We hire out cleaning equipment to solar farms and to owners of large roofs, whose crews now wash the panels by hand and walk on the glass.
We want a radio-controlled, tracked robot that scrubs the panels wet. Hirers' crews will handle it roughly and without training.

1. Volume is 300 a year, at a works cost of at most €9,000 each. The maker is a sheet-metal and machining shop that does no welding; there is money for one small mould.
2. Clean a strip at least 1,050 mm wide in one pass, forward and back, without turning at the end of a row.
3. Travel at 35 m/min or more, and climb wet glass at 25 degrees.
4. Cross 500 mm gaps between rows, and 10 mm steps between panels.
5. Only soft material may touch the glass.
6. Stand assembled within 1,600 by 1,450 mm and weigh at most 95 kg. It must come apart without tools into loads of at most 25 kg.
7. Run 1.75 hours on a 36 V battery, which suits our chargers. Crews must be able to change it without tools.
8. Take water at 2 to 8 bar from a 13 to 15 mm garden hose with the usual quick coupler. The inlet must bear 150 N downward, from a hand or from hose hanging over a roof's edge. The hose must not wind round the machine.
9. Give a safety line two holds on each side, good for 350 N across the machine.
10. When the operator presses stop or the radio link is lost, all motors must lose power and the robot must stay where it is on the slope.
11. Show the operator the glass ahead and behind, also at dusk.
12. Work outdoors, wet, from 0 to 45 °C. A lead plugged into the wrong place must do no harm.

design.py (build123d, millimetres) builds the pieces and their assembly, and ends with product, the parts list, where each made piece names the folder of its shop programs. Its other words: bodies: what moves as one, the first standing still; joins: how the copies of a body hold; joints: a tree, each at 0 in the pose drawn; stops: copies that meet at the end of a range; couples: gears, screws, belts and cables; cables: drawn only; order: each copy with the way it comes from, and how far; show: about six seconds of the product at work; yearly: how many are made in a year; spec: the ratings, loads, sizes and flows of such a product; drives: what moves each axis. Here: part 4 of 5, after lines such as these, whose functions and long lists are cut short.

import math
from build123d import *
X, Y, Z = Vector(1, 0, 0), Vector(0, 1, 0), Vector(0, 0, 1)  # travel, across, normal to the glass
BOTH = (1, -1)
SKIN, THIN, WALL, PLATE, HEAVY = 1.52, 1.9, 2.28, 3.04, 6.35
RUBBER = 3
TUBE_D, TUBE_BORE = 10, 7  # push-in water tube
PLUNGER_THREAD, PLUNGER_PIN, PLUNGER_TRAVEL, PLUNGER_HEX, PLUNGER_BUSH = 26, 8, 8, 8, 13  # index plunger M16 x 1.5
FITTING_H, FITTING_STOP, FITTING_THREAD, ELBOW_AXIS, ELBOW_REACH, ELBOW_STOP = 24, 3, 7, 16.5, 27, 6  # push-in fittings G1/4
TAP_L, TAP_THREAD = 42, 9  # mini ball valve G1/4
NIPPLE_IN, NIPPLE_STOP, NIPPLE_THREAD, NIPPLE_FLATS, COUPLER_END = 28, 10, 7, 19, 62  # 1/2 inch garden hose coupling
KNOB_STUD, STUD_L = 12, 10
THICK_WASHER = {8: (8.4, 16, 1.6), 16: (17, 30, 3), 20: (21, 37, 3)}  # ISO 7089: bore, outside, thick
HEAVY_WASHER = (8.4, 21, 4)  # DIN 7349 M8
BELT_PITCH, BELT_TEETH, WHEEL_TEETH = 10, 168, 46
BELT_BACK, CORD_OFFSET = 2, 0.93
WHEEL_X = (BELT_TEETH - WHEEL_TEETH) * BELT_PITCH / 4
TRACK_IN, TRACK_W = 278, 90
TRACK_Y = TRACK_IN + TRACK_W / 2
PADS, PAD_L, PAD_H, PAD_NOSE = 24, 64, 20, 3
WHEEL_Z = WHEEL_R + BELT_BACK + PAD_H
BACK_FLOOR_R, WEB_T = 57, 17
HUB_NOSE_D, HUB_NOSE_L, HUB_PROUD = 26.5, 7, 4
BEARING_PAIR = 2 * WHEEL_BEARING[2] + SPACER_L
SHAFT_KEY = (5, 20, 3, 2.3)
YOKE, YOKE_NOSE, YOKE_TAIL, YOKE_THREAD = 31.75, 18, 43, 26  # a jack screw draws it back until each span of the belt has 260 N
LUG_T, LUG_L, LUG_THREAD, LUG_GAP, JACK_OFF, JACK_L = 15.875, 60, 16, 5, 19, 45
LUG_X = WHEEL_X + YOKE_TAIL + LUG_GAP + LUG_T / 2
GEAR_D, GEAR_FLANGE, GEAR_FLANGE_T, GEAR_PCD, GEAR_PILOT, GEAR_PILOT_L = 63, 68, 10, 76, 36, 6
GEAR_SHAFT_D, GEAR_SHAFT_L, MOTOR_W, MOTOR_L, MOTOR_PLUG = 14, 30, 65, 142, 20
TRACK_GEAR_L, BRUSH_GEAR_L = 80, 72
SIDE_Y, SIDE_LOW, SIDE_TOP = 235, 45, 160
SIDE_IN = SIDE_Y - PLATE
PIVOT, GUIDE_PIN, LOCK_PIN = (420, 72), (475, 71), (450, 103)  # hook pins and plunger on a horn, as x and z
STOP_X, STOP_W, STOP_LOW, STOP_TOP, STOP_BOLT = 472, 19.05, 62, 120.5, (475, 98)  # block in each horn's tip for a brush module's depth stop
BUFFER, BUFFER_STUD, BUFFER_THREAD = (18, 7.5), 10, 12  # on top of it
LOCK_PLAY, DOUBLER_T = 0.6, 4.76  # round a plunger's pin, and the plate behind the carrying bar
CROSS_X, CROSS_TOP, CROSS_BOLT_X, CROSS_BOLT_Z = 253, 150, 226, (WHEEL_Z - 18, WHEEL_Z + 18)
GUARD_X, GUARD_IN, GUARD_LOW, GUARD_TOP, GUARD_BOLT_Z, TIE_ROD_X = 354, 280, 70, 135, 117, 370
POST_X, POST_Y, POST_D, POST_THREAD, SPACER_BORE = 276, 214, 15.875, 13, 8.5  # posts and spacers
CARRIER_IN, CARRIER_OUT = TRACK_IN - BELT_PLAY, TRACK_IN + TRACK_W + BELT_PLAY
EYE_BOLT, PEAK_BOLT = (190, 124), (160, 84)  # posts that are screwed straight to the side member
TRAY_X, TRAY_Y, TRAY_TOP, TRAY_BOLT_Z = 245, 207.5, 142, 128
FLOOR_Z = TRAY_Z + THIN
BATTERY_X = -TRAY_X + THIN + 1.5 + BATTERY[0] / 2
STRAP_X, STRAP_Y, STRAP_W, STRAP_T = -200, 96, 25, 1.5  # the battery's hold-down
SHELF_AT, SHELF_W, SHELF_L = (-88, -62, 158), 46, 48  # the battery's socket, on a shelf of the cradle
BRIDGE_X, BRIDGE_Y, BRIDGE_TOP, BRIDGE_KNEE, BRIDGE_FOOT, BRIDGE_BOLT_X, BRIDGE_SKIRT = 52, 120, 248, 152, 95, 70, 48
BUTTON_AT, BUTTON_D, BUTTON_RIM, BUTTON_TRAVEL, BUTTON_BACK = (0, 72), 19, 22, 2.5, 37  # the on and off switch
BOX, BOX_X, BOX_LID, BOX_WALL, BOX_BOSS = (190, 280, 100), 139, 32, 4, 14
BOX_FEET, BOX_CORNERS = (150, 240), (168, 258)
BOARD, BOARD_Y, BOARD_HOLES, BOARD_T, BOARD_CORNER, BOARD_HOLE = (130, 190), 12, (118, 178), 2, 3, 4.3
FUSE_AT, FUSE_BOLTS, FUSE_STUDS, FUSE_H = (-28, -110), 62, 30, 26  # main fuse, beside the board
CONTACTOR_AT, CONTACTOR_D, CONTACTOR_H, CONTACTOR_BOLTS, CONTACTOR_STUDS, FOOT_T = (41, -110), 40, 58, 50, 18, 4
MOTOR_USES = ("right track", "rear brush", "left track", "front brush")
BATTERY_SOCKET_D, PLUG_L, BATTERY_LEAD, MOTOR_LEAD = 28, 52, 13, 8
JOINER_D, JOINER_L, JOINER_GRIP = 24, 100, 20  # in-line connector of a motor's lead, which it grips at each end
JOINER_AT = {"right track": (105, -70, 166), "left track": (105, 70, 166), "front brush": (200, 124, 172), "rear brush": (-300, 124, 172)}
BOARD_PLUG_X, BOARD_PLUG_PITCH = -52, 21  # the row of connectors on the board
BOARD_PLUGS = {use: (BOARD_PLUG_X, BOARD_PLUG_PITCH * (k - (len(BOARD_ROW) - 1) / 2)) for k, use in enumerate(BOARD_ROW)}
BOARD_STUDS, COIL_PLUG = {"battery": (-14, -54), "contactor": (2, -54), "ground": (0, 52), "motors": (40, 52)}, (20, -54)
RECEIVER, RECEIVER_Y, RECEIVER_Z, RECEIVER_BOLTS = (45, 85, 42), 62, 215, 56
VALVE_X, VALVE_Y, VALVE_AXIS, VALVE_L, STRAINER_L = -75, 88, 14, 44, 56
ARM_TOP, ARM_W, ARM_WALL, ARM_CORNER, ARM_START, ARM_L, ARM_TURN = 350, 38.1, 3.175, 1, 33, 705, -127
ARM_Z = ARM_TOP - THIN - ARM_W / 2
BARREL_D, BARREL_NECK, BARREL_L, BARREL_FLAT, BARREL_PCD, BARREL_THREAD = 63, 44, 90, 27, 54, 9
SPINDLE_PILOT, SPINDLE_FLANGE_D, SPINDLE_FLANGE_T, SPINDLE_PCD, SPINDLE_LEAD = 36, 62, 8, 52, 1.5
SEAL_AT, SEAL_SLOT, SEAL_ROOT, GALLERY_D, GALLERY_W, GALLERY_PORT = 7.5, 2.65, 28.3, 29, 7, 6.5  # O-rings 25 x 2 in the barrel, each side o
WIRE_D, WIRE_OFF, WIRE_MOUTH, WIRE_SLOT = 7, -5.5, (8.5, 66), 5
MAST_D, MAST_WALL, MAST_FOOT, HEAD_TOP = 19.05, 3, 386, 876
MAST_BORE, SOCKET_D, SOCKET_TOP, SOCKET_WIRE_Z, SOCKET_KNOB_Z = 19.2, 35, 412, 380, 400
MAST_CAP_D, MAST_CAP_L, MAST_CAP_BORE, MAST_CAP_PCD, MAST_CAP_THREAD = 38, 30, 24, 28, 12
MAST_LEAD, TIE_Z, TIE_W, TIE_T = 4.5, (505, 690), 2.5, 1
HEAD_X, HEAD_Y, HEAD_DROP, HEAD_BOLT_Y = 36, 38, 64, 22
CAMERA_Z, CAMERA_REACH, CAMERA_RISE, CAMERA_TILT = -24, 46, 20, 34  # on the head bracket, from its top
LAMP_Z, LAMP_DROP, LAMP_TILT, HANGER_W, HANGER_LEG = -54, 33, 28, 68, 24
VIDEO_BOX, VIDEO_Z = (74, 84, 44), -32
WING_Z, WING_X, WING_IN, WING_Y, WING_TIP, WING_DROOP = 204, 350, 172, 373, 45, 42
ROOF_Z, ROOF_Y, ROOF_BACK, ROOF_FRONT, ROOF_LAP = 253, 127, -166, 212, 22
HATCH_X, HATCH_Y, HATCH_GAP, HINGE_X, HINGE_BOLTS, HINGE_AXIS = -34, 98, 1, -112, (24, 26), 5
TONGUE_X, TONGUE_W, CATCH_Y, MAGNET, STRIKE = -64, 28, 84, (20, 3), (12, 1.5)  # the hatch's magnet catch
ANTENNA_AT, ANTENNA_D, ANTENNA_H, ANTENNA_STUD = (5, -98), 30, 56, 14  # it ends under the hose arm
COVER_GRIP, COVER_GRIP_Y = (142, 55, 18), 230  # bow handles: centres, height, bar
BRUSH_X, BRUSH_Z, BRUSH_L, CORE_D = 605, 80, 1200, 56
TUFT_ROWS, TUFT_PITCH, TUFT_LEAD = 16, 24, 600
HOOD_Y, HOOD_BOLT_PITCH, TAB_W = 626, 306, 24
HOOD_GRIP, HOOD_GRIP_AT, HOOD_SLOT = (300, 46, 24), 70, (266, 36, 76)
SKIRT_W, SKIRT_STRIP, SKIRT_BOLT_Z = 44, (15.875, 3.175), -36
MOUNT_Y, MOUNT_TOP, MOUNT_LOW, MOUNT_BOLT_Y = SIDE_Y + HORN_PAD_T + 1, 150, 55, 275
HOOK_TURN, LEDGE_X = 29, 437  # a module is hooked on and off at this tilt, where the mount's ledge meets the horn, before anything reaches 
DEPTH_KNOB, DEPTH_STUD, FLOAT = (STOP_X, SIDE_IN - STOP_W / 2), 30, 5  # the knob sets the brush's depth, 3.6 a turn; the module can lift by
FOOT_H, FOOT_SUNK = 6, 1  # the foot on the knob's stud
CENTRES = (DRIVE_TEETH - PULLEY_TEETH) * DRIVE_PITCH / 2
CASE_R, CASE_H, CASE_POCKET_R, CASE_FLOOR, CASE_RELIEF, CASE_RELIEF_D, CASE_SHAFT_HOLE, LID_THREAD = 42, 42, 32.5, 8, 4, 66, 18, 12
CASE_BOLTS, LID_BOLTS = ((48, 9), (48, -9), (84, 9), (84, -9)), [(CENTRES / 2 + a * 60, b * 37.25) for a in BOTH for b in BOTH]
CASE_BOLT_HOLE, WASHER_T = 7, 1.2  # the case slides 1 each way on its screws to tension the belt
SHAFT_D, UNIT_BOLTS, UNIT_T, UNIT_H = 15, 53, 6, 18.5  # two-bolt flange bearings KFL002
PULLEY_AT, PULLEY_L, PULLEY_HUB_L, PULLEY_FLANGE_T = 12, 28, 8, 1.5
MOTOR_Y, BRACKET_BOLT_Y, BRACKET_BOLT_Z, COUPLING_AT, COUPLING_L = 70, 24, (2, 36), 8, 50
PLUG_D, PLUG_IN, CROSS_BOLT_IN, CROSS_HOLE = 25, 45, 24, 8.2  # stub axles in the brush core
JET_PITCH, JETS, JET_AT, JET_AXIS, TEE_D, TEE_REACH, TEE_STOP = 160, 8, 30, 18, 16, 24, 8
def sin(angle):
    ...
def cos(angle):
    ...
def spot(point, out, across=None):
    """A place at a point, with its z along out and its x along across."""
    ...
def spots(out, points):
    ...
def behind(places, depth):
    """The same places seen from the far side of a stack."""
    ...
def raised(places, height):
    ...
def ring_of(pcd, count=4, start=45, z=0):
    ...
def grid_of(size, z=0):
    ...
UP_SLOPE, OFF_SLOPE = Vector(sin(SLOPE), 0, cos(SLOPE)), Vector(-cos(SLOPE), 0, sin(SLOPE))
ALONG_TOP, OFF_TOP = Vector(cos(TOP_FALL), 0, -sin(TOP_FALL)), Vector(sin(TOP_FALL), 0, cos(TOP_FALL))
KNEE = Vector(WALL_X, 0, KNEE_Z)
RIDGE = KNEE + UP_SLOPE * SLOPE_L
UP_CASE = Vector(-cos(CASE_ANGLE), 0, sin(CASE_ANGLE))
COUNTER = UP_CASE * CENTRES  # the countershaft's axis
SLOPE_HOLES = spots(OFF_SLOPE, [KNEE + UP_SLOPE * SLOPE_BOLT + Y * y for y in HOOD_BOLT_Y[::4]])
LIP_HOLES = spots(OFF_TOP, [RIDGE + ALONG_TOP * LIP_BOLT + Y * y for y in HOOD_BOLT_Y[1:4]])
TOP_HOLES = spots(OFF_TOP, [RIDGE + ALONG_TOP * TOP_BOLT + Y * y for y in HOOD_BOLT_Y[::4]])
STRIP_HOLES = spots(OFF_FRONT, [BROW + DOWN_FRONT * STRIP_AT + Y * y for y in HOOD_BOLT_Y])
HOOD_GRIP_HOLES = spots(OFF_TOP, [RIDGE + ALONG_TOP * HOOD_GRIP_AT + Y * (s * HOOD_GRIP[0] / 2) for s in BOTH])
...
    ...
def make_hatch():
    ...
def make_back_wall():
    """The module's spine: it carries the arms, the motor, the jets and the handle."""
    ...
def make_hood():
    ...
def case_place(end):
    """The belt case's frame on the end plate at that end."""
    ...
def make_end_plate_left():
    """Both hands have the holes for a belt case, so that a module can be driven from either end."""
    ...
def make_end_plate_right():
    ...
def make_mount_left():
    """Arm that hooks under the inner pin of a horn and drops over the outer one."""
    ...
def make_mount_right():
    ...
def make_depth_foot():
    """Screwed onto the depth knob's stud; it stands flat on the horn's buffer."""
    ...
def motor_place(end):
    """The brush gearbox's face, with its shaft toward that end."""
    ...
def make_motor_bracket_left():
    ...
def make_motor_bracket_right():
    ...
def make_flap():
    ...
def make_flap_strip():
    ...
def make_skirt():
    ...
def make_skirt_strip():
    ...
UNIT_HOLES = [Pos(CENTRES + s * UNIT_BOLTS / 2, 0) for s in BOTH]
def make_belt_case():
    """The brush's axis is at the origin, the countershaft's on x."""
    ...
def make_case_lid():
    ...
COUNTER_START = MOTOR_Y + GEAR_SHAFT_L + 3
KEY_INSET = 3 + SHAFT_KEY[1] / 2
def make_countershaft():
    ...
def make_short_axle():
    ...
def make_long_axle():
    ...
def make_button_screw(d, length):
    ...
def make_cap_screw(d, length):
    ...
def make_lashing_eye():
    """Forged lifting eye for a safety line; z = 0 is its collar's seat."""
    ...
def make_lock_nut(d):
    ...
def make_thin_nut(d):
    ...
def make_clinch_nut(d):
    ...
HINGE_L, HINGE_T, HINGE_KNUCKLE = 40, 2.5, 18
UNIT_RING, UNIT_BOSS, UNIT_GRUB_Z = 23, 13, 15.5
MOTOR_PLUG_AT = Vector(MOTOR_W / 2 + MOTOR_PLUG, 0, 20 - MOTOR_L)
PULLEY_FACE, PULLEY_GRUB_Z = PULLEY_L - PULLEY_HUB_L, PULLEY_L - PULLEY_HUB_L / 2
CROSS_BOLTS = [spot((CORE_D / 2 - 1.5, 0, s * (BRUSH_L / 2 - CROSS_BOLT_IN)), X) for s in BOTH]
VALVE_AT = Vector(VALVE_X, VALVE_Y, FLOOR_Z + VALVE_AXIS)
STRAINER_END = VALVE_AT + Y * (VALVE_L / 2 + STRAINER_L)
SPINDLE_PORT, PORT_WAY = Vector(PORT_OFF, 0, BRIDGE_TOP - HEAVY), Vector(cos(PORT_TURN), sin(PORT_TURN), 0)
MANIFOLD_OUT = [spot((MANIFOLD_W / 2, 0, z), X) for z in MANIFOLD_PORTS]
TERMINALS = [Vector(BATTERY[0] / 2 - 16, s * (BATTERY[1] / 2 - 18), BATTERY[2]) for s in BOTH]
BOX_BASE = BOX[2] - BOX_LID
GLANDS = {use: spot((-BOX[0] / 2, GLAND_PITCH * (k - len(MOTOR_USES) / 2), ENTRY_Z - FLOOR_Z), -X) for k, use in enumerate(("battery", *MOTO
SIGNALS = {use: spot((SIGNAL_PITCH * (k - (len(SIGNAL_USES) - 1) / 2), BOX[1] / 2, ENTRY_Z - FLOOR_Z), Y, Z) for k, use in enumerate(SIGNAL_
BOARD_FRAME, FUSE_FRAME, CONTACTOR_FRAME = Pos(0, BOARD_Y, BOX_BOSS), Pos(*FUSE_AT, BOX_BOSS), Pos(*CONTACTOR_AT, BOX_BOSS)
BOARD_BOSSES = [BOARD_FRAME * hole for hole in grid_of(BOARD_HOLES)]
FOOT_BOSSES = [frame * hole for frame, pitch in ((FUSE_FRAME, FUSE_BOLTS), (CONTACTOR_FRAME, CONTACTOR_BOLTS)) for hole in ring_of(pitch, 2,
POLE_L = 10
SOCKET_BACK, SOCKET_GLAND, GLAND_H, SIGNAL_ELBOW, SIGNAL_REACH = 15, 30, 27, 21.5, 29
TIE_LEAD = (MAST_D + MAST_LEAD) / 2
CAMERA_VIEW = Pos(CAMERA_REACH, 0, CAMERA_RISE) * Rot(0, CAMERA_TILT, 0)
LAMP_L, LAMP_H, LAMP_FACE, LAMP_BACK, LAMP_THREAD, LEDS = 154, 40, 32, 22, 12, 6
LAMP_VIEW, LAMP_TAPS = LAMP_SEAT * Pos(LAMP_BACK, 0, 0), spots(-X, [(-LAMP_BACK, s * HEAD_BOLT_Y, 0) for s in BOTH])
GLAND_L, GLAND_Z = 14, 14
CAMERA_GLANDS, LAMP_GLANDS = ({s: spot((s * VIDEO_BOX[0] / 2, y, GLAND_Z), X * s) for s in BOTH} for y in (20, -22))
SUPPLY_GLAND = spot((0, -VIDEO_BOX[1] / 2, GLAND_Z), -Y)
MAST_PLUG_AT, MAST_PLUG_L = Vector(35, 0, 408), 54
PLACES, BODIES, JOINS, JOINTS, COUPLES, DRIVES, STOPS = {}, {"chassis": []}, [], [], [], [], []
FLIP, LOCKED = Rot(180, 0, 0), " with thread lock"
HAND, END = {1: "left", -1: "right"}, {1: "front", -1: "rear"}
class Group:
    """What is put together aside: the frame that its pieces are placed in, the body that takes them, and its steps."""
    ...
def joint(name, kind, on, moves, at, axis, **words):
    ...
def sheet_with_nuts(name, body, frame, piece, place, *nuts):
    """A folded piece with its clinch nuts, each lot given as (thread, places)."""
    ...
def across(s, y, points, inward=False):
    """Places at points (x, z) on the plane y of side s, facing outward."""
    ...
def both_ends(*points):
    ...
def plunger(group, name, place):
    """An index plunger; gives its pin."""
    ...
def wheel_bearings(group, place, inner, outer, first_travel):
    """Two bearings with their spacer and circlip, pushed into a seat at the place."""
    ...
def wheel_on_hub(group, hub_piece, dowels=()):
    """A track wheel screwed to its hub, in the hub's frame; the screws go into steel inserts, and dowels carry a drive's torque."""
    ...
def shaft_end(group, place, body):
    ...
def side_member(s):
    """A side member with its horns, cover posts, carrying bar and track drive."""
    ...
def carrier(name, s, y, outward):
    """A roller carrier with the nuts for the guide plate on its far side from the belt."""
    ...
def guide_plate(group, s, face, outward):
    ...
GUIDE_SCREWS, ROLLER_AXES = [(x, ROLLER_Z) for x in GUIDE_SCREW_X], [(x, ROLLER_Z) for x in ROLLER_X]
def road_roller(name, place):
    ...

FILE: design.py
def track(robot, s):
    """Wheels, roller frame and padded belt of one side; the drive wheel covers the tie rod's screw, and comes after it."""
    hand, out = HAND[s], Y * s
    drive = Group(f"{hand} drive wheel", f"{hand} drive wheel", *across(s, HUB_Y, [(WHEEL_X, WHEEL_Z)]))
    drive_wheel = wheel_on_hub(drive, "Drive hub", HUB_DOWELS)[1]
    robot.fit(drive, out, TRACK_W)
    shaft_end(robot, drive.frame * Pos(0, 0, WEB_T + HUB_PROUD), drive.body)
    robot.put("Axle yoke", *across(s, SIDE_Y, [(-WHEEL_X, WHEEL_Z)]), 110)
    robot.put("Axle sleeve", *across(s, SIDE_Y + YOKE, [(-WHEEL_X, WHEEL_Z)]), 80)
    idler = Group(f"{hand} idler", f"{hand} idler", *across(s, HUB_Y, [(-WHEEL_X, WHEEL_Z)]))
    hub, wheel = wheel_on_hub(idler, "Idler hub")
    for _, outer in list(wheel_bearings(idler, Pos(0, 0, WEB_T - BEARING_PAIR), "chassis", idler.body, 50)):
        JOINS.append([outer, hub, "press"])
    robot.fit(idler, out, TRACK_W)
    shaft_end(robot, idler.frame * Pos(0, 0, WEB_T), "chassis")
    joint(idler.name, "hinge", "chassis", idler.body, idler.frame.position, Y)

    inside = CARRIER_IN + PLATE
    frame = carrier(f"{hand} roller frame", s, CARRIER_IN, False)
    guide_plate(frame, s, CARRIER_IN, False)
    rollers = [road_roller(f"{hand} roller {k + 1}", place) for k, place in enumerate(across(s, inside, ROLLER_AXES))]
    for roller in rollers:
        frame.fit(roller, out, 10)
    frame.screws(6, 16, across(s, CARRIER_IN, ROLLER_AXES, inward=True), "Cap")
    frame.each("Tie post", across(s, inside, both_ends(EYE_BOLT, PEAK_BOLT)))
    robot.each("Carrier spacer", across(s, SIDE_Y, both_ends(EYE_BOLT, PEAK_BOLT)))
    robot.fit(frame, out, 110)
    robot.screws(8, 65, across(s, SIDE_IN - DOUBLER_T, both_ends(EYE_BOLT, PEAK_BOLT), inward=True), "Cap", reach=100)
    robot.fit(carrier(f"{hand} outer carrier", s, CARRIER_OUT - PLATE, True), out, 20)
    robot.screws(6, 16, across(s, CARRIER_OUT, ROLLER_AXES), "Cap")
    robot.screws(8, 16, across(s, CARRIER_OUT, both_ends(PEAK_BOLT)))

    padded = Group(f"{hand} belt", "chassis", spot((-WHEEL_X, s * TRACK_Y, WHEEL_Z), -Y))
    belt, pad_pitch = padded.put("Track belt"), BELT_TEETH * BELT_PITCH / PADS
    for k in range(PADS):
        x, y, angle = on_loop(WHEEL_X + k * pad_pitch, WHEEL_TEETH, BELT_PITCH, 2 * WHEEL_X, BELT_BACK - CORD_OFFSET)
        padded.put("Grip pad", Pos(x, y) * Rot(0, 0, angle - 90) * Rot(-90, 0, 0), 10, join=(belt, "glue"))
    robot.fit(padded, out, TRACK_W + 10)
    guide_plate(robot, s, CARRIER_OUT, True)
    jack = across(s, SIDE_Y, [(-LUG_X, WHEEL_Z)])[0] * LUG_SEAT  # both belts are tensioned with the axle's end screws eased, which then clamp the setting
    robot.put("Washer M8", jack)
    robot.put("Jack screw", jack * Pos(0, 0, THICK_WASHER[8][2]), JACK_L + 1)
    robot.each("Lashing eye", across(s, CARRIER_OUT, both_ends(EYE_BOLT)))
    for follower, rim in [(idler, wheel)] + [(roller, roller.shell) for roller in rollers]:  # the rollers only run on the tips of the belt's teeth
        COUPLES.append({"follows": follower.name, "drive": f"{hand} track", "between": [rim, drive_wheel], "belt": belt})


def horn_tip(robot, s, e):
    """Stop block and outer hook pin, which share a screw; gives the buffer."""
    stop = Pos(e * STOP_X, s * DEPTH_KNOB[1], 0) * Rot(0, 0, 90 - 90 * e)
    robot.put("Stop block", stop, way=Y * (-s * e))
    robot.put("Hook pin", *across(s, SIDE_Y, [(e * GUIDE_PIN[0], GUIDE_PIN[1])]))
    robot.screws(6, 30, across(s, SIDE_IN - STOP_W, [(e * x, z) for x, z in (STOP_BOLT, GUIDE_PIN)], inward=True), "Cap")
    return robot.put("Stop buffer", stop * Pos(0, 0, STOP_TOP), BUFFER_STUD + 1)


def chassis(robot):
    """The frame with both tracks; gives the buffers on each side."""
    robot.fit(side_member(1))
    for e in BOTH:
        robot.put("Cross member", Rot(0, 0, 90 - 90 * e) * Pos(CROSS_X, 0, 0), 40, Y * -e)
    guard_holes = [hole for s in BOTH for hole in across(s, SIDE_Y + HEAVY, [(TIE_ROD_X, GUARD_BOLT_Z)])]
    robot.put("Washer M20", *across(1, AXLE_SEAT, [(-WHEEL_X, WHEEL_Z)]), way=-Z)
    robot.put("Idler axle", spot((-WHEEL_X, 0, WHEEL_Z), -Y), AXLE_L / 2 - AXLE_SEAT + 5)
    robot.put("Axle tube", spot((-WHEEL_X, 0, WHEEL_Z), -Y), AXLE_L / 2 + AXLE_SEAT + 5)
    robot.put("Washer M20", *across(-1, AXLE_SEAT, [(-WHEEL_X, WHEEL_Z)]), AXLE_L / 2 - AXLE_SEAT + 5)
    robot.fit(side_member(-1), -Y, 260)
    robot.fit(sheet_with_nuts("guard", "chassis", Pos(), "Motor guard", Pos(GUARD_X, 0, 0), (5, behind(guard_holes, HEAVY + PLATE + THIN))), X, 230)
    robot.screws(5, 16, guard_holes, "Cap")
    robot.put("Tie rod", spot((TIE_ROD_X, -TIE_ROD_L / 2, WHEEL_Z), Y), 150, X)
    robot.screws(8, 25, [across(s, SIDE_Y + HEAVY, [(TIE_ROD_X, WHEEL_Z)])[0] for s in BOTH])
    for s in BOTH:
        robot.screws(6, 12, across(s, SIDE_IN - PLATE, [(-CROSS_BOLT_X, z) for z in CROSS_BOLT_Z], inward=True), reach=120)
        robot.screws(6, 20, across(s, SIDE_IN - PLATE, [(CROSS_BOLT_X, z) for z in CROSS_BOLT_Z], inward=True), "Cap", reach=120)
    for s in BOTH:
        track(robot, s)
    return {s: {e: horn_tip(robot, s, e) for e in BOTH} for s in BOTH}


BOX_FRAME = Pos(BOX_X, 0, FLOOR_Z)
MANIFOLD_FRAME = spot(VALVE_AT - Y * VALVE_L / 2, -Y, Z)
TAP_PLACES = [spot((MANIFOLD_FRAME * port).position, Z, -X) for port in MANIFOLD_OUT]
TAP_TOP = TAP_L - TAP_THREAD


def switch_box():
    box = Group("switch box", "chassis", BOX_FRAME)
    box.put("Switch box")
    box.put("Switch board", BOARD_FRAME, BOX_BASE)
    box.screws(4, 10, raised(BOARD_BOSSES, BOARD_T), plain=True)
    box.put("Main fuse", FUSE_FRAME, BOX_BASE)
    box.put("Contactor", CONTACTOR_FRAME, BOX_BASE)
    box.screws(4, 12, raised(FOOT_BOSSES, FOOT_T), plain=True)
    box.put("Battery gland", GLANDS["battery"], SOCKET_BACK + 2)
    box.each("Motor gland", [GLANDS[use] for use in MOTOR_USES], SOCKET_BACK + 2)
    box.each("Gland nut", behind(GLANDS.values(), BOX_WALL), SOCKET_BACK - BOX_WALL + 1)
    for use, place in SIGNALS.items():
        box.unit([(f"{use.title()} M12 {part}", None) for part in ("socket", "plug")], place, SOCKET_BACK + 2)
    box.each("Signal nut", behind(SIGNALS.values(), BOX_WALL), SOCKET_BACK - BOX_WALL + 1)
    box.put("Switch box lid", Pos(0, 0, BOX_BASE))
    box.screws(4, 10, grid_of(BOX_CORNERS, BOX_BASE + 2), plain=True)
    return box


def valves():
    """Strainer, solenoid valve, and a hand valve for each brush."""
    train = Group("valves", "chassis")
    train.put("Solenoid valve", Pos(VALVE_AT))
    train.put("Strainer", spot(VALVE_AT + Y * VALVE_L / 2, Y, Z))
    train.put("Push-in elbow", spot(STRAINER_END, Y, Z))
    train.put("Manifold", MANIFOLD_FRAME)
    for e, place in zip(BOTH[::-1], TAP_PLACES):
        name = f"{END[e]} water valve"
        pair = train.unit([("Ball valve body", None), ("Ball valve handle", name)], place)
        train.put("Push-in fitting", place * Pos(0, 0, TAP_TOP))
        joint(name, "hinge", "chassis", name, (place * Pos(0, 0, TAP_L / 2 - TAP_THREAD)).position, X, range=[0, 90], holds_by=pair)
    return train


def central_unit():
    unit = Group("central unit", "chassis")
    unit.tray = unit.put("Tray")
    unit.each("Tray peg", PEG_HOLES)
    unit.screws(6, 10, behind(PEG_HOLES, THIN))
    cradle = sheet_with_nuts("cradle", "chassis", Pos(), "Battery cradle", Pos(), (5, behind(CRADLE_HOLES, 2 * THIN)))
    cradle.unit([("Battery socket", None), ("Battery plug", None)], Pos(SHELF_AT), SOCKET_GLAND + 2)  # the plug comes with the battery
    cradle.put("Socket nut", *behind([Pos(SHELF_AT)], THIN), SOCKET_GLAND)
    unit.fit(cradle, Z, 110)
    unit.screws(5, 8, CRADLE_HOLES)
    unit.fit(switch_box(), Z, 100)
    unit.screws(5, 12, BOX_HOLES, plain=True)
    unit.fit(valves(), Z, 100)
    unit.screws(4, 10, VALVE_HOLES)
    bridge = sheet_with_nuts("bridge", "chassis", Pos(), "Bridge", Pos(), (6, behind(BRIDGE_HOLES, THIN + HEAVY)))
    bridge.put("Receiver", Pos(BRIDGE_X, RECEIVER_Y, RECEIVER_Z), way=X)
    bridge.screws(5, 16, RECEIVER_HOLES, plain=True)
    bridge.put("Swivel spindle", Pos(0, 0, ARM_Z))
    bridge.screws(5, 12, behind(ring_of(SPINDLE_PCD, z=BRIDGE_TOP), HEAVY))
    bridge.unit([("Switch body", None), ("Switch button", "switch")], BUTTON_SEAT, BUTTON_BACK + 2)
    bridge.put("Switch nut", *behind([BUTTON_SEAT], HEAVY), BUTTON_BACK)
    joint("switch", "slide", "chassis", "switch", BUTTON_SEAT.position, -Z, range=[0, BUTTON_TRAVEL])
    bridge.put("Antenna", ANTENNA_SEAT)
    bridge.put("Thin nut M8", *behind([ANTENNA_SEAT], HEAVY), ANTENNA_STUD)
    bridge.put("Push-in elbow", spot(SPINDLE_PORT, -Z, PORT_WAY), 10)
    unit.fit(bridge, Z, 110)
    unit.screws(6, 16, BRIDGE_HOLES)
    unit.lay("Down tube", Pos(), "threaded")
    return unit


def flange_bearing(group, place, turning, turn):
    """A two-bolt bearing on the place; its insert is turned so that its set screw can be reached. Gives the set screw's place."""
    group.unit([("Flange bearing housing", None), ("Flange bearing insert", turning, Rot(0, 0, turn))], place)
    group.nuts(6, [place * hole for hole in ring_of(UNIT_BOLTS, 2, 0, UNIT_T)])
    return place * Rot(0, 0, turn) * spot((SHAFT_D / 2 + 4, 0, UNIT_GRUB_Z), X)


def end_plate(module, s, turning):
    k = 4 * (s > 0)
    tabs = behind(END_HOLES[s + 1:s + 3] + [SLOPE_HOLES[k // 4]], WALL + THIN) + behind([TOP_HOLES[k // 4], STRIP_HOLES[k]], THIN)
    case = behind([case_place(s) * Pos(*bolt) for bolt in CASE_BOLTS], THIN)
    plate = sheet_with_nuts(f"{module.name} {HAND[s]} end", module.body, module.frame, f"End plate {HAND[s]}", Pos(), (5, tabs + case))
    plate.grub = flange_bearing(plate, spot((0, s * (HOOD_Y - THIN), 0), Y * -s, -Z), turning, 60 * -s)
    plate.screws(6, 16, spots(Y * s, [(0, s * HOOD_Y, z * UNIT_BOLTS / 2) for z in BOTH]), plain=True)
    return plate


def feed_tee_place(drive_end):
    return spot(KNEE + UP_SLOPE * JET_AT + OFF_SLOPE * JET_AXIS - Y * (drive_end * JET_PITCH), OFF_SLOPE)


def jet_line(module, drive_end):
    """Fittings and tubes, pushed together from one end to the other."""
    line, axis = Group(f"{module.name} jets", module.body, module.frame), Pos(0, 0, JET_AXIS)
    fittings = [("Jet elbow", JET_HOLES[0], axis), *[("Jet tee", hole, axis) for hole in JET_HOLES[1:-1]],
                ("Jet elbow", JET_HOLES[-1] * Rot(0, 0, 180), axis), ("Feed tee", feed_tee_place(drive_end), Pos())]
    fittings.sort(key=lambda fitting: fitting[1].position.Y)
    tube = None
    for (piece, place, centre), following in zip(fittings, fittings[1:] + [None]):
        name = line.unit([(piece, None), (f"{piece} collars", None)], place, way=X if following else -X)[0]
        if tube:
            JOINS.append([tube, name, "press"])  # each tube is held by the fitting's collet and comes out when that is pushed in
        if following:
            short = "Feed tee" in (piece, following[0])
            tube = line.put("Short jet tube" if short else "Jet tube", spot((place * centre).position + Y * TEE_STOP, Y), join=(name, "press"))
    return line


BRUSH_TURN, COUNTER_TURN = -90, 96  # of each pulley in the belt case, so that its grooves meet the belt's teeth


def brush_roller(module, drive_end, turning, colour):
    roller = Group(turning, turning, module.frame * spot((0, 0, 0), Y * drive_end, UP_CASE) * Rot(0, 0, BRUSH_TURN))
    roller.unit([("Brush core", None), ("Brush tube", None), ("Black tufts", None), (f"{colour} tufts", None, Rot(0, 0, 360 / TUFT_ROWS))], Pos())
    roller.put("Long axle", Pos(0, 0, BRUSH_L / 2), PLUG_IN + 5)
    roller.put("Short axle", FLIP * Pos(0, 0, BRUSH_L / 2), PLUG_IN + 5)
    roller.screws(8, 65, CROSS_BOLTS, "Cap")
    roller.nuts(8, behind(CROSS_BOLTS, CORE_D - 3))
    return roller


def shaft_key(group, place, z, body):
    group.put("Key 5x5x20", place * Pos(SHAFT_D / 2 - SHAFT_KEY[2], 0, z), 6, X, body=body)


def brush_motor(module, drive_end, turning):
    """Gearmotor on its bracket, with coupling and countershaft."""
    drive, face = Group(f"{module.name} motor", module.body, module.frame), motor_place(drive_end)
    shaft = spot(face.position, Y * drive_end, UP_CASE) * Rot(0, 0, COUNTER_TURN)
    drive.put(f"Motor bracket {HAND[drive_end]}")
    _, motor, output = drive.unit([("Brush gearbox", None), ("Brush motor", None, Pos(0, 0, -BRUSH_GEAR_L)), ("Brush gearbox shaft", turning, face.inverse() * shaft)],
                                     face, GEAR_SHAFT_L + 5, -Z)
    drive.screws(6, 12, [face * hole for hole in ring_of(GEAR_PCD, z=PLATE)])
    coupling = drive.put("Coupling", shaft * Pos(0, 0, COUPLING_AT), GEAR_SHAFT_L, body=turning, join=(output, "clamp"))
    counter = Group(turning, turning, module.frame * shaft * Pos(0, 0, COUNTER_START - MOTOR_Y))
    counter.put("Countershaft", join=(coupling, "clamp"))
    shaft_key(counter, Pos(), KEY_INSET, turning)
    drive.fit(counter, Y * drive_end, 30)
    drive.parts = [motor, output]
    return drive


def belt_drive(module, drive_end, brush, counter):
    """Case, pulleys, belt and lid; gives the couple's entries."""
    frame = case_place(drive_end)
    case = Group(f"{module.name} belt case", module.body, module.frame)
    case.put("Belt case", frame)
    grub = flange_bearing(case, frame * Pos(CENTRES, 0, 0) * FLIP, counter, 90 * drive_end)
    case.screws(6, 25, [frame * hole * Pos(0, 0, CASE_FLOOR) for hole in UNIT_HOLES], plain=True)
    module.fit(case, Y * drive_end, 70)
    seats = [frame * Pos(*bolt, CASE_FLOOR) for bolt in CASE_BOLTS]
    module.each("Washer", seats, CASE_H)
    module.screws(5, 16, raised(seats, WASHER_T), "Cap")
    module.screws(4, 4, [grub], "Set", counter)
    pulleys = []
    for body, x, turn in ((brush, 0, BRUSH_TURN), (counter, CENTRES, COUNTER_TURN)):
        place = frame * Pos(x, 0, PULLEY_AT) * Rot(0, 0, turn)
        shaft_key(module, place, PULLEY_L - KEY_INSET, body)
        pulleys.append(module.put("Pulley", place, PULLEY_L + 5, body=body))
        module.screws(5, 8, [place * spot((0, SHAFT_D / 2 + 8, PULLEY_GRUB_Z), Y)], "Set", body)
    belt = module.lay("Brush belt", frame * Pos(0, 0, PULLEY_AT + PULLEY_FACE / 2), "wound")  # the endless belt slides on together with its two pulleys
    module.put("Case lid", frame * Pos(0, 0, CASE_H))
    module.screws(4, 10, [frame * Pos(*bolt, CASE_H + SKIN) for bolt in LID_BOLTS], plain=True)
    return {"between": pulleys[::-1], "belt": belt}


def module_frame(e):
    return Rot(0, 0, 90 - 90 * e) * Pos(BRUSH_X, 0, BRUSH_Z)


FOOT_REST = STOP_TOP + BUFFER[1]  # where a depth knob's foot stands


def brush_module(e, colour):
    """Both modules have their belt cases on the robot's right."""
    name, drive_end = f"{END[e]} module", -e
    brush, counter = f"{END[e]} brush", f"{END[e]} countershaft"
    module = sheet_with_nuts(name, name, module_frame(e), "Back wall", Pos(), (5, behind(SKIRT_HOLES + LIP_HOLES, WALL)), (6, behind(MOUNT_HOLES + BRACKET_HOLES, WALL)))
    module.fit(jet_line(module, drive_end), OFF_SLOPE, 15)
    module.each("Nozzle", behind(JET_HOLES, WALL), 10)
    hem = SKIRT_HOLES[2] * Rot(0, 0, 180)
    module.put("Skirt", hem)
    module.put("Skirt strip", hem * Pos(0, 0, RUBBER))
    module.screws(5, 12, raised(SKIRT_HOLES, RUBBER + SKIRT_STRIP[1]))
    module.feet, module.mounts = {}, {}
    for s in BOTH:
        top = Pos(DEPTH_KNOB[0] - BRUSH_X, s * DEPTH_KNOB[1], MOUNT_TOP - BRUSH_Z)
        mount = sheet_with_nuts(f"{name} {HAND[s]} mount", name, module.frame, f"Mount {HAND[s]}", Pos(), (6, behind([top], PLATE)))
        mount.put("Thin nut M6", top)
        mount.put("Depth knob", top * Pos(0, 0, FOOT_REST + FOOT_SUNK + DEPTH_STUD - MOUNT_TOP), DEPTH_STUD + 1)
        module.feet[s * e] = mount.put("Depth foot", top * Pos(0, 0, FOOT_REST - MOUNT_TOP), FOOT_H + 1, -Z)
        module.mounts[s * e] = mount.sheet
        module.fit(mount, -X, 20)
    module.screws(6, 12, raised(MOUNT_HOLES, PLATE))
    drive = brush_motor(module, drive_end, counter)
    module.fit(drive, -X, 20)
    module.screws(6, 12, raised(BRACKET_HOLES, PLATE))

    module.fit(sheet_with_nuts(f"{name} hood", name, module.frame, "Hood", Pos(), (5, behind(STRIP_HOLES[1:4], 0))), OFF_TOP, 60)
    module.screws(5, 8, raised(LIP_HOLES, SKIN))
    module.put("Hood handle", spot(RIDGE + ALONG_TOP * HOOD_GRIP_AT + OFF_TOP * SKIN, OFF_TOP))
    module.each("Heavy washer", behind(HOOD_GRIP_HOLES, WALL))
    module.screws(8, 20, behind(HOOD_GRIP_HOLES, WALL + HEAVY_WASHER[2]))

    driven, idle = end_plate(module, drive_end, brush), end_plate(module, -drive_end, brush)
    module.fit(driven, Y * drive_end, 30)
    roller = brush_roller(module, drive_end, brush, colour)
    module.fit(roller, Y * -drive_end, 70)
    module.fit(idle, Y * -drive_end, 30)
    module.screws(5, 8, END_HOLES + SLOPE_HOLES)
    module.screws(4, 4, [driven.grub, idle.grub], "Set", brush)
    couple = belt_drive(module, drive_end, brush, counter)

    module.screws(5, 8, raised(TOP_HOLES, SKIN))
    module.put("Flap", STRIP_HOLES[2] * Pos(0, 0, SKIN))
    module.put("Flap strip", STRIP_HOLES[2] * Pos(0, 0, SKIN + RUBBER))
    module.screws(5, 12, raised(STRIP_HOLES, SKIN + RUBBER + THIN))

    joint(f"{END[e]} float", "hinge", "chassis", name, (e * PIVOT[0], 0, PIVOT[1]), Y * -e, range=[0, FLOAT], holds_by="load")
    joint(brush, "hinge", name, brush, module.point(0, 0, 0), Y)
    joint(counter, "hinge", name, counter, module.point(*COUNTER), Y)
    COUPLES.append({"follows": counter, "drive": brush, **couple})
    DRIVES.append({"joint": brush, "by": drive.parts, "rated": 4, "peak": 10, "speed": 2250})
    return module


def other_side(vector):
    return Vector(vector.X, -vector.Y, vector.Z)


def cover():
    shell = Group("cover", "chassis")
    shell.wing = shell.put("Cover wing left")
    shell.put("Cover wing right", way=-Y)
    for end in HIPS:
        left = Plane(cleat_place(end))
        for place in (left.location, spot(other_side(left.origin), other_side(left.z_dir), -other_side(left.x_dir))):
            shell.put(f"{end} cleat", place, 10, -Z)
            shell.each("Rivet", [place * hole for hole in raised(cleat_holes(end), SKIN)], 10)
    shell.put("Cover roof", travel=60)
    shell.each("Rivet", RIVET_HOLES, 10)
    grips = [Pos(0, s * COVER_GRIP_Y, WING_Z) for s in BOTH]
    shell.each("Cover handle", grips)
    shell.screws(6, 12, behind([grip * Pos(x * COVER_GRIP[0] / 2, 0, 0) for grip in grips for x in BOTH], SKIN))
    magnet = shell.put("Hatch magnet", Pos(TONGUE_X, CATCH_Y, ROOF_Z - 2 * SKIN) * FLIP, join=(shell.wing, "glue"))
    lid = Group("hatch", "hatch")
    shell.hatch = lid.put("Hatch")
    shell.catch = [lid.put("Hatch strike", Pos(TONGUE_X, CATCH_Y, ROOF_Z - SKIN) * FLIP, join=(shell.hatch, "glue")), magnet]
    shell.fit(lid, Z, 40)
    shell.unit([("Hinge fixed leaf", None), ("Hinge moving leaf", "hatch")], Pos(HINGE_X, -HATCH_Y, ROOF_Z))
    for body, holes in (("hatch", HINGE_HOLES[:2]), ("chassis", HINGE_HOLES[2:])):
        shell.screws(4, 10, raised(holes, HINGE_T), body=body, plain=True)
        shell.nuts(4, behind(holes, SKIN), body)
    return shell


ARM_FRAME = Rot(0, 0, ARM_TURN) * Pos(0, 0, ARM_Z)
NIPPLE = spot((CAP_X + THIN, 0, 0), X)


def through_bolts(arm, holes):
    arm.screws(4, 50, raised(holes, THIN), "Cap", plain=True)
    arm.nuts(4, behind(holes, ARM_W + THIN))

def hose_arm():
    arm = Group("hose arm", "hose arm", ARM_FRAME)
    barrel = arm.put("Swivel barrel")
    for s in BOTH:
        arm.put("O-ring", Pos(0, 0, s * SEAL_AT), BARREL_TOP - s * SEAL_AT + 2)
    for place in BARREL_SEATS:
        outer = arm.unit([("Swivel bearing inner ring", "chassis"), ("Swivel bearing outer ring", None)], place)[1]
        JOINS.append([outer, barrel, "press"])
    arm.put("Push-in fitting", BARREL_PORT)
    arm.put("Arm tube", spot((BARREL_FLAT + FITTING_STOP, 0, 0), X), FITTING_H)
    nipple = arm.put("Hose nipple", NIPPLE, NIPPLE_IN)  # both ends of the tube are plugged and tried in the open; the arm then slides on over the nipple
    arm.put("Hose arm", travel=ARM_L + 10, way=X)
    arm.each("Arm plate", [Pos(0, 0, ARM_W / 2), FLIP * Pos(0, 0, ARM_W / 2)], BARREL_L - ARM_W)
    arm.screws(4, 10, raised(BARREL_HOLES, THIN))
    through_bolts(arm, ARM_BOLTS)
    arm.put("Arm cap", travel=60, way=X)
    through_bolts(arm, CAP_HOLES)
    arm.put("Nipple nut", NIPPLE, 32)
    arm.put("Hose coupler", NIPPLE, 25, join=(nipple, "snap"))
    joint("hose arm", "hinge", "chassis", "hose arm", (0, 0, ARM_Z), Z, holds_by="load")
    return arm


HEAD_FRAME = Pos(0, 0, HEAD_TOP)
VIDEO_FRAME = spot((0, -HEAD_Y, VIDEO_Z), -Y)


def mast():
    head = Group("mast", "chassis", HEAD_FRAME)
    head.put("Head bracket")
    head.put("Video box", VIDEO_FRAME)
    head.screws(5, 12, VIDEO_HOLES, plain=True)
    for e in BOTH:
        lamp = Group(f"{END[e]} lamp", "chassis", HEAD_FRAME * Rot(0, 0, 90 - 90 * e) * Pos(HEAD_X, 0, LAMP_Z))
        lamp.put("Lamp hanger")
        lamp.unit([("Lamp", None), ("Lamp reflector", None, spot((LAMP_FACE, 0, 0), X))], LAMP_VIEW, way=X)
        lamp.screws(5, 12, LAMP_HOLES)
        lamp.screws(5, 12, HANGER_HOLES, plain=True)
        head.fit(lamp, X * e, 30)
    head.each("Camera", [turn * Pos(HEAD_X, 0, CAMERA_Z) for turn in (Rot(0, 0, 0), Rot(0, 0, 180))], STUD_L + 2, X)
    head.nuts(5, HEAD_HOLES)
    cap = Pos(0, 0, -THIN - MAST_CAP_L)
    head.put("Mast cap", cap, HEAD_DROP, -Z)
    head.screws(5, 12, ring_of(MAST_CAP_PCD, 2, 0))
    tube = head.put("Mast", Pos(0, 0, MAST_FOOT - HEAD_TOP), MAST_CAP_BORE + 5, -Z)
    head.screws(6, 10, [cap * spot((0, MAST_D / 2 + 10, MAST_CAP_BORE / 2), Y)], "Set")
    for z, turn in zip(TIE_Z, (0, 180)):
        JOINS.append([head.lay("Cable tie", Pos(0, 0, z - HEAD_TOP) * Rot(0, 0, turn), "tied"), tube, "tie"])
    return head


ROBOT = Group("robot", "chassis")
BUFFERS = chassis(ROBOT)
CENTRAL = central_unit()
# The tray locks seat straight on the side members; the ends of their bodies stop the tray's sway
PULLED = {plunger(ROBOT, f"{HAND[s]} tray lock", *across(s, SIDE_Y, [(0, TRAY_BOLT_Z)])): [0, s * PLUNGER_TRAVEL, 0] for s in BOTH}
ROBOT.each("Washer M16", [across(s, SIDE_IN, [(0, TRAY_BOLT_Z)], inward=True)[0] for s in BOTH], 100)
ROBOT.each("Thin nut M16", [across(s, SIDE_IN - THICK_WASHER[16][2], [(0, TRAY_BOLT_Z)], inward=True)[0] for s in BOTH], 100)
ROBOT.fit(CENTRAL, Z, 130, aside=PULLED)
JOINS.extend([CENTRAL.tray, f"Cross member-{k}", "rests"] for k in (1, 2))
PACK = ROBOT.put("Battery", Pos(BATTERY_X, 0, FLOOR_Z), 110, join=(CENTRAL.tray, "rests"))
STRAP = ROBOT.lay("Battery strap", Pos(STRAP_X, 0, FLOOR_Z), "threaded")
JOINS.extend([STRAP, held, "tie"] for held in (PACK, CENTRAL.tray))
JOINERS = {use: spot(at, X) for use, at in JOINER_AT.items()}
ROBOT.each("Motor connector", list(JOINERS.values()), way=Y)
COVER = cover()
ROBOT.fit(COVER, Z, 170)
ROBOT.each("Clamp knob", [Pos(e * POST_X, s * POST_Y, WING_Z) for e in BOTH for s in BOTH], KNOB_STUD + 1)
for e, colour in ((1, "Green"), (-1, "Yellow")):  # the modules go on and come off with the cover in place
    MODULE = brush_module(e, colour)
    ROBOT.fit(MODULE, X * e * cos(HOOK_TURN) + Z * sin(HOOK_TURN), 120, turn={"at": [e * PIVOT[0], 0, PIVOT[1]], "axis": [0, -e, 0], "angle": HOOK_TURN})
    for s in BOTH:  # on site each plunger is pulled and given a quarter turn; it then stays out, clear of the mount, and both hands are free
        lock = spot((e * LOCK_PIN[0], s * SIDE_IN, LOCK_PIN[1]), Y * -s)
        ROBOT.put("Plunger bush", lock, 60)
        lock_pin = plunger(ROBOT, f"{END[e]} {HAND[s]} lock", lock * Pos(0, 0, PLUNGER_BUSH))
    STOPS += [{"joint": f"{END[e]} float", "at": 0, "between": [MODULE.feet[s], BUFFERS[s][e]]}, {"joint": f"{END[e]} float", "at": FLOAT, "between": [MODULE.mounts[s], lock_pin]}]
ROBOT.fit(hose_arm(), Z, SPINDLE_TOP - BARREL_LOW + 5)
SOCKET_FRAME = Pos(0, 0, SOCKET_FOOT) * Rot(0, 0, 180)
MAST_SOCKET = ROBOT.put("Mast socket", SOCKET_FRAME, SOCKET_SEAT + 2)
ROBOT.put("Grommet", SOCKET_FRAME * SOCKET_WIRE_HOLE, 8, join=(MAST_SOCKET, "press"))
ROBOT.fit(mast(), Z, SOCKET_TOP - MAST_FOOT + 5)
ROBOT.put("Clamp knob", spot((0, -MAST_D / 2 - KNOB_STUD, SOCKET_KNOB_Z), -Y), KNOB_STUD + 1)
ROBOT.put("Mast plug", Pos(MAST_PLUG_AT), way=X)
HATCH_OPEN = 175
joint("hatch", "hinge", "chassis", "hatch", (HINGE_X, -HATCH_Y, ROOF_Z + HINGE_AXIS), X, range=[0, HATCH_OPEN], after={"hose arm": -ARM_TURN}, holds_by=COVER.catch)
STOPS.append({"joint": "hatch", "at": 0, "between": [COVER.hatch, COVER.wing]})


# ---------------------------------------------------------------- Cables and hoses

def cable(d, finish, *stations):
    """Stations are (body, point) or (body, point, direction); a bare one runs on from its neighbour before to the one after."""
    points = [Vector(station[1]) for station in stations]
    ways = [Vector(station[2]) if len(station) > 2 else (points[k + 1] - points[k]).normalized() + (points[k] - points[k - 1]).normalized() for k, station in enumerate(stations)]
    return {"d": d, "finish": finish, "through": [[station[0], [round(v, 1) for v in at], [round(v, 3) for v in way.normalized()]] for station, at, way in zip(stations, points, ways)]}


def mouth(place, z, body="chassis", inward=False):
    """A station on a place's z axis."""
    at = (place * Pos(0, 0, z)).position
    return body, at, ((place * Pos(0, 0, z + 1)).position - at) * (-1 if inward else 1)


def run(*points):
    return [("chassis", *point) if isinstance(point[0], tuple) else ("chassis", point) for point in points]


BLACK = "black rubber"


def on_board(x, y):
    return "chassis", (BOX_FRAME * BOARD_FRAME * Pos(x, y, BOARD_T + 9)).position, -Z


def pole(frame, pitch, height, s, way):
    """A ring lug on one stud of the main fuse or the contactor."""
    return "chassis", (BOX_FRAME * frame * Pos(s * pitch / 2, 0, height + POLE_L / 2)).position, way


def lane(use, y):
    """A signal lead crosses the board in line with its socket, each at its own height, and comes down on its plug at y."""
    if use not in SIGNALS:
        return []
    k, x = list(SIGNALS).index(use), (BOX_FRAME * SIGNALS[use]).position.X
    return [((x, 78, 122 + 6 * k), -Y)] * (k > 0) + [((BOX_X + BOARD_PLUG_X + 9 * k, y + BOARD_Y + 28, 116 + 6 * k), (-k, -2, 0))]


def backward(*stations):
    return [(body, at, *[-Vector(way) for way in rest]) for body, at, *rest in stations[::-1]]


def out_of(use, forward):
    """A lead as it leaves one end of a motor's in-line connector."""
    return [mouth(JOINERS[use], JOINER_L - z if forward else z, inward=not forward) for z in (JOINER_GRIP, 0)]


def motor_lead(use, *points):
    """From the board through its gland to the in-line connector."""
    gland, rear = BOX_FRAME * GLANDS[use], use == "rear brush"
    return cable(MOTOR_LEAD, BLACK, mouth(gland, -SOCKET_BACK), mouth(gland, GLAND_H), *run(*points), *backward(*out_of(use, rear)))


def signal_lead(use, d, *stations):
    return cable(d, BLACK, mouth(BOX_FRAME * SIGNALS[use] * spot((0, 0, SIGNAL_ELBOW), X), SIGNAL_REACH), *stations)


def brush_plug(e):
    return mouth(module_frame(e) * motor_place(-e) * spot(MOTOR_PLUG_AT - Z * BRUSH_GEAR_L, X), 0, f"{END[e]} module", inward=True)


def feed_mouth(e):
    return [mouth(module_frame(e) * feed_tee_place(-e), z, f"{END[e]} module", inward=True) for z in (TEE_REACH + 10, TEE_STOP)]


def track_lead(s):
    plug = (WHEEL_X, s * (SIDE_IN - TRACK_GEAR_L + MOTOR_PLUG_AT.Z), WHEEL_Z + MOTOR_PLUG_AT.X)
    return cable(MOTOR_LEAD, BLACK, *out_of(f"{HAND[s]} track", True), *run(((272, s * 48, 182), (1, -0.5 * s, 0)), (plug, -Z)))


def battery_lead(terminal, finish):
    """The battery's own tail, to its plug under the hatch."""
    start, end = Vector(SHELF_AT) + Vector(0, math.copysign(3.5, terminal.Y), PLUG_L), Vector(BATTERY_X, 0, FLOOR_Z) + terminal
    return cable(BATTERY_LEAD / 2, finish, *run((tuple(start), Z), (tuple((start + end) / 2 + Z * 25), end - start), (tuple(end), -Z)))


def mast_turns(turns=1.5, steps=12):
    """The lead winds loosely up the mast, from one tie to the other."""
    low, high = TIE_Z
    radii = [TIE_LEAD + 3 * (0 < k < steps) for k in range(steps + 1)]
    angles = [180 * turns * (1 - cos(180 * k / steps)) for k in range(steps + 1)]
    points = [(r * cos(a), -r * sin(a), low + (high - low) * k / steps) for k, (r, a) in enumerate(zip(radii, angles))]
    return [(points[0], Z), *points[1:-1], (points[-1], Z)]


def head_leads(s):
    """From the video box to the camera and the lamp that look toward that end."""
    box, half = HEAD_FRAME * VIDEO_FRAME, HEAD_FRAME * Rot(0, 0, 90 - 90 * s) * Pos(HEAD_X, 0, 0)
    camera, lamp = half * Pos(0, 0, CAMERA_Z) * CAMERA_VIEW * spot((8, -18 * s, -25), -Z), half * Pos(0, 0, LAMP_Z) * LAMP_VIEW * spot((-6, -s * LAMP_L / 2, 0), Y * -s)
    return [cable(3.5, BLACK, mouth(box * CAMERA_GLANDS[s], GLAND_L), *run(((s * 70, -54, HEAD_TOP - 32), -Z), ((s * 66, -36, HEAD_TOP - 50), Y)), mouth(camera, 0, inward=True)),
            cable(3.5, BLACK, mouth(box * LAMP_GLANDS[s], GLAND_L), *run(((s * 67, -68, HEAD_TOP - 70), (0, -1, -1)), ((s * 54, -94, HEAD_TOP - 94), (-s, 0, -1))), mouth(lamp, 0, inward=True))]


HOSE_START = mouth(ARM_FRAME * NIPPLE, COUPLER_END - 25, "hose arm")

RECEIVER_PORTS = [mouth(Pos(BRIDGE_X, RECEIVER_Y, RECEIVER_Z) * spot((x, -RECEIVER[1] / 2, 0), -Y), 16, inward=True) for x in (12, 32)]
BATTERY_ENTRY = BOX_FRAME * GLANDS["battery"]

# Rails: battery 36 V 20 Ah, 30 A rated and 59 A with all four motors at their peak, through its 80 A plug under the hatch and 8 mm2 leads
#   to the 70 A main fuse. The board's relay K2 precharges the motor rail, and a sealed 100 A DC contactor then feeds it. K2, with two contacts in series for
#   the pack's 42 V, also feeds the contactor's coil. The transmitter's stop or a lost link drops K2 and, as a second channel, turns off the coil's
#   low-side switch, whatever the controller does; the track brakes then close.
#   12 V 3 A from the board's converter: receiver, K2, water valve, mast. 3.3 V 0.1 A: controller and CAN bus.
#   The switch in the roof shuts the converter down, and with it K2, the contactor and all else.
# Track motors: 36 V, 8.5 A rated, 14 A peak, 15 A fuses; the drive, Hall sensors and spring brake are in the motor; power and CAN in one lead each.
# Brush motors: 36 V, 6 A rated, 15 A peak, 15 A fuses; drive in the motor; power and CAN in one lead each. Any motor's lead may take any of the four outlets.
# Receiver: 12 V, CAN and stop contact in one lead; its aerial lead goes to the bridge. Water valve: 12 V 0.6 A, switched low side.
# Mast: 12 V 2 A through the spindle to the video box, which feeds both cameras, and both lamps by a return that the board switches.
#   The M12 plugs are wired after their leads are threaded.
CABLES = [
    *[motor_lead(f"{HAND[s]} track", ((-12, s * 48, 128), Z), ((24, s * 52, 165), X)) for s in BOTH], *[track_lead(s) for s in BOTH],
    motor_lead("front brush", ((-12, 100, 128), Z), ((26, 112, 164), X)),
    motor_lead("rear brush", ((-24, 4, 130), (-0.3, 0.3, 1)), (-56, 72, 166), ((-140, 122, 172), -X)),
    *[cable(MOTOR_LEAD, BLACK, *out_of(f"{END[e]} brush", e > 0), *run(((e * 348, 124, 194), (e, 0, 1))), brush_plug(e)) for e in BOTH],
    cable(BATTERY_LEAD, BLACK, mouth(Pos(SHELF_AT), -SOCKET_GLAND, inward=True), *run(((-46, -80, 84), (1, -0.4, 0))), mouth(BATTERY_ENTRY, GLAND_H, inward=True), mouth(BATTERY_ENTRY, -SOCKET_BACK, inward=True)),
    battery_lead(TERMINALS[0], "red rubber"), battery_lead(TERMINALS[1], BLACK),
    signal_lead("receiver", 6, *run((186, 146, 164), (166, 104, 196), ((132, 16, 208), -Y), ((108, -22, 214), -X)), RECEIVER_PORTS[1]),
    cable(3, BLACK, mouth(ANTENNA_SEAT, -ANTENNA_STUD, inward=True), *run((22, -92, 198), (54, -66, 190), (64, -26, 211)), RECEIVER_PORTS[0]),
    signal_lead("valve", 5, *run(((58, 160, 150), -X), (-20, 128, 146), (tuple(VALVE_AT + Vector(26, 0, VALVE_AXIS + 32)), -Z))),
    signal_lead("switch", 5, *run((148, 144, 162), (110, 96, 184), ((30, 76, 184), -X)), mouth(BUTTON_SEAT, -BUTTON_BACK)),
    signal_lead("mast", MAST_LEAD, *run((114, 144, 162), (80, 98, 178), (24, 24, 182), ((WIRE_OFF, 0, 215), Z), ((WIRE_OFF, 0, ARM_Z + SPINDLE_TOP), Z),
                                        ((10, 0, SOCKET_WIRE_Z), X), ((SOCKET_D / 2 + 2, 0, SOCKET_WIRE_Z), X), ((MAST_PLUG_AT.X, 0, SOCKET_WIRE_Z + 15), Z), (tuple(MAST_PLUG_AT), Z))),
    cable(MAST_LEAD, BLACK, *run((tuple(MAST_PLUG_AT + Z * MAST_PLUG_L), Z), *mast_turns(), (-8, -32, HEAD_TOP - 135)), mouth(HEAD_FRAME * VIDEO_FRAME * SUPPLY_GLAND, GLAND_L, inward=True)),
    *head_leads(1), *head_leads(-1),
    cable(16, "#2aa7dc plastic", HOSE_START, mouth(ARM_FRAME * NIPPLE, 130, "hose arm"), ("hose arm", (ARM_FRAME * Pos(1250, -20, -50)).position),
          ("hose arm", (ARM_FRAME * Pos(1750, -50, 8 - ARM_Z)).position, (ARM_FRAME * Pos(1, -0.15, -0.3)).position - ARM_FRAME.position)),
    cable(TUBE_D, "#d8dde0 plastic", mouth(TAP_PLACES[0], TAP_TOP + FITTING_STOP), mouth(TAP_PLACES[0], TAP_TOP + 35), *run(((-88, 84, 192), (-0.5, 1, 0)), ((-190, 150, 186), -X), ((-300, 160, 186), -X), ((-415, 160, 208), -X)), *feed_mouth(-1)),
    cable(TUBE_D, "#d8dde0 plastic", mouth(TAP_PLACES[1], TAP_TOP + FITTING_STOP), mouth(TAP_PLACES[1], TAP_TOP + 35), *run(((-52, 44, 192), (0.6, 1, 0)), (-14, 104, 194), (70, 146, 192), ((200, 156, 186), X), ((330, 160, 186), X), ((420, 160, 204), X)), *feed_mouth(1)),
    # Inside the switch box
    *[cable(5, BLACK, mouth(BOX_FRAME * (GLANDS | SIGNALS)[use], -SOCKET_BACK, inward=True), *run(*lane(use, y)), on_board(x, y))
      for use, (x, y) in BOARD_PLUGS.items()],
    cable(BATTERY_LEAD / 2, "red rubber", mouth(BATTERY_ENTRY, -SOCKET_BACK, inward=True), pole(FUSE_FRAME, FUSE_STUDS, FUSE_H, -1, X)),
    cable(BATTERY_LEAD / 2, BLACK, mouth(BATTERY_ENTRY, -SOCKET_BACK, inward=True), *run(((104, -54, 104), (0.3, 1, 0)), ((130, 30, 106), (0.3, 1, 0))), on_board(*BOARD_STUDS["ground"])),
    cable(BATTERY_LEAD / 2, "red rubber", pole(FUSE_FRAME, FUSE_STUDS, FUSE_H, 1, Y + Z), on_board(*BOARD_STUDS["battery"])),
    cable(BATTERY_LEAD / 2, "red rubber", *backward(on_board(*BOARD_STUDS["contactor"])), pole(CONTACTOR_FRAME, CONTACTOR_STUDS, CONTACTOR_H, -1, -Y)),
    cable(BATTERY_LEAD / 2, "red rubber", pole(CONTACTOR_FRAME, CONTACTOR_STUDS, CONTACTOR_H, 1, Y), *run(((184, 24, 124), Y)), on_board(*BOARD_STUDS["motors"])),
    cable(3, BLACK, mouth(BOX_FRAME * CONTACTOR_FRAME * spot((0, 0, CONTACTOR_H / 2), Y), CONTACTOR_D / 2), on_board(*COIL_PLUG)),
]


def copies(piece, part):
    return [place * part for place in PLACES[piece]]


if __name__ == "__main__":
    assembly = Compound(children=[
        *copies("Side member left", make_side_member_left()),  # Side member left
        *copies("Side member right", make_side_member_right()),  # Side member right
        *copies("Cross member", make_cross_member()),  # Cross member
        *copies("Motor guard", make_motor_guard()),  # Motor guard
        *copies("Web doubler", make_web_doubler()),  # Web doubler
        *copies("Post plate", make_post_plate()),  # Post plate
        *copies("Drive plate", make_drive_plate()),  # Drive plate
        *copies("Tie rod", make_tie_rod()),  # Tie rod
        *copies("Stop block", make_stop_block()),  # Stop block
        *copies("Flap strip", make_flap_strip()),  # Flap strip
        *copies("Tray", make_tray()),  # Tray
        *copies("Battery cradle", make_battery_cradle()),  # Battery cradle
        *copies("Bridge", make_bridge()),  # Bridge
        *copies("Roller carrier", make_roller_carrier()),  # Roller carrier
        *copies("Back wall", make_back_wall()),  # Back wall
        *copies("Hood", make_hood()),  # Hood
        *copies("Cover wing left", make_cover_wing_left()),  # Cover wing left
        *copies("Cover wing right", make_cover_wing_right()),  # Cover wing right
        *copies("Cover roof", make_cover_roof()),  # Cover roof
        *copies("Front cleat", make_front_cleat()),  # Front cleat
        *copies("Rear cleat", make_rear_cleat()),  # Rear cleat
        *copies("Hatch", make_hatch()),  # Hatch
        *copies("End plate left", make_end_plate_left()),  # End plate left
        *copies("End plate right", make_end_plate_right()),  # End plate right
        *copies("Mount left", make_mount_left()),  # Mount left
        *copies("Mount right", make_mount_right()),  # Mount right
        *copies("Motor bracket left", make_motor_bracket_left()),  # Motor bracket left
        *copies("Motor bracket right", make_motor_bracket_right()),  # Motor bracket right
        *copies("Lashing eye", make_lashing_eye()),  # Lashing eye
        *copies("Case lid", make_case_lid()),  # Case lid
        *copies("Arm plate", make_arm_plate()),  # Arm plate
        *copies("Arm cap", make_arm_cap()),  # Arm cap
        *copies("Head bracket", make_head_bracket()),  # Head bracket
        *copies("Lamp hanger", make_lamp_hanger()),  # Lamp hanger
        *copies("Mast", make_mast()),  # Mast
        *copies("Hook pin", make_hook_pin()),  # Hook pin
        *copies("Tray peg", make_tray_peg()),  # Tray peg
        *copies("Depth foot", make_depth_foot()),  # Depth foot
        *copies("End cap", make_end_cap()),  # End cap
        *copies("Drive shaft", make_drive_shaft()),  # Drive shaft
        *copies("Idler axle", make_idler_axle()),  # Idler axle
        *copies("Axle tube", make_axle_tube()),  # Axle tube
        *copies("Roller axle", make_roller_axle()),  # Roller axle
        *copies("Countershaft", make_countershaft()),  # Countershaft
        *copies("Short axle", make_short_axle()),  # Short axle
        *copies("Long axle", make_long_axle()),  # Long axle
        *copies("Swivel spindle", make_swivel_spindle()),  # Swivel spindle
        *copies("Cover post", make_cover_post()),  # Cover post
        *copies("Tie post", make_tie_post()),  # Tie post
        *copies("Carrier spacer", make_carrier_spacer()),  # Carrier spacer
        *copies("Roller spacer", make_roller_spacer()),  # Roller spacer
        *copies("Bearing spacer", make_bearing_spacer()),  # Bearing spacer
        *copies("Bearing housing", make_bearing_housing()),  # Bearing housing
        *copies("Drive hub", make_drive_hub()),  # Drive hub
        *copies("Idler hub", make_idler_hub()),  # Idler hub
        *copies("Axle sleeve", make_axle_sleeve()),  # Axle sleeve
        *copies("Axle yoke", make_axle_yoke()),  # Axle yoke
        *copies("Tension lug", make_tension_lug()),  # Tension lug
        *copies("Swivel barrel", make_swivel_barrel()),  # Swivel barrel
        *copies("Hose arm", make_hose_arm()),  # Hose arm
        *copies("Mast cap", make_mast_cap()),  # Mast cap
        *copies("Skirt strip", make_skirt_strip()),  # Skirt strip
        *copies("Mast socket", make_mast_socket()),  # Mast socket
        *copies("Carrying bar", make_carrying_bar()),  # Carrying bar
        *copies("Track wheel", make_track_wheel()),  # Track wheel
        *copies("Road roller", make_road_roller()),  # Road roller
        *copies("Guide plate", make_guide_plate()),  # Guide plate
        *copies("Horn pad", make_horn_pad()),  # Horn pad
        *copies("Belt case", make_belt_case()),  # Belt case
        *copies("Grip pad", make_grip_pad()),  # Grip pad
        *copies("Skirt", make_skirt()),  # Skirt
        *copies("Flap", make_flap()),  # Flap
        *copies("Switch board", make_switch_board()),  # Switch board
        *copies("Clinch nut M6", make_clinch_nut(6)),  # Clinch nut M6
        *copies("Thin nut M16", make_thin_nut(16)),  # Thin nut M16
        *copies("Button screw M6x12 with thread lock", make_button_screw(6, 12)),  # Button screw M6x12 with thread lock
        *copies("Button screw M8x20 with thread lock", make_button_screw(8, 20)),  # Button screw M8x20 with thread lock
        *copies("Cap screw M6x20 with thread lock", make_cap_screw(6, 20)),  # Cap screw M6x20 with thread lock
        *copies("Cap screw M5x16 with thread lock", make_cap_screw(5, 16)),  # Cap screw M5x16 with thread lock
        *copies("Clinch nut M5", make_clinch_nut(5)),  # Clinch nut M5
        *copies("Button screw M5x8 with thread lock", make_button_screw(5, 8)),  # Button screw M5x8 with thread lock
        *copies("Thin nut M8", make_thin_nut(8)),  # Thin nut M8
        *copies("Button screw M5x12 with thread lock", make_button_screw(5, 12)),  # Button screw M5x12 with thread lock
        *copies("Cap screw M6x16 with thread lock", make_cap_screw(6, 16)),  # Cap screw M6x16 with thread lock
        *copies("Button screw M8x16 with thread lock", make_button_screw(8, 16)),  # Button screw M8x16 with thread lock
        *copies("Cap screw M8x65 with thread lock", make_cap_screw(8, 65)),  # Cap screw M8x65 with thread lock
        *copies("Lock nut M8", make_lock_nut(8)),  # Lock nut M8
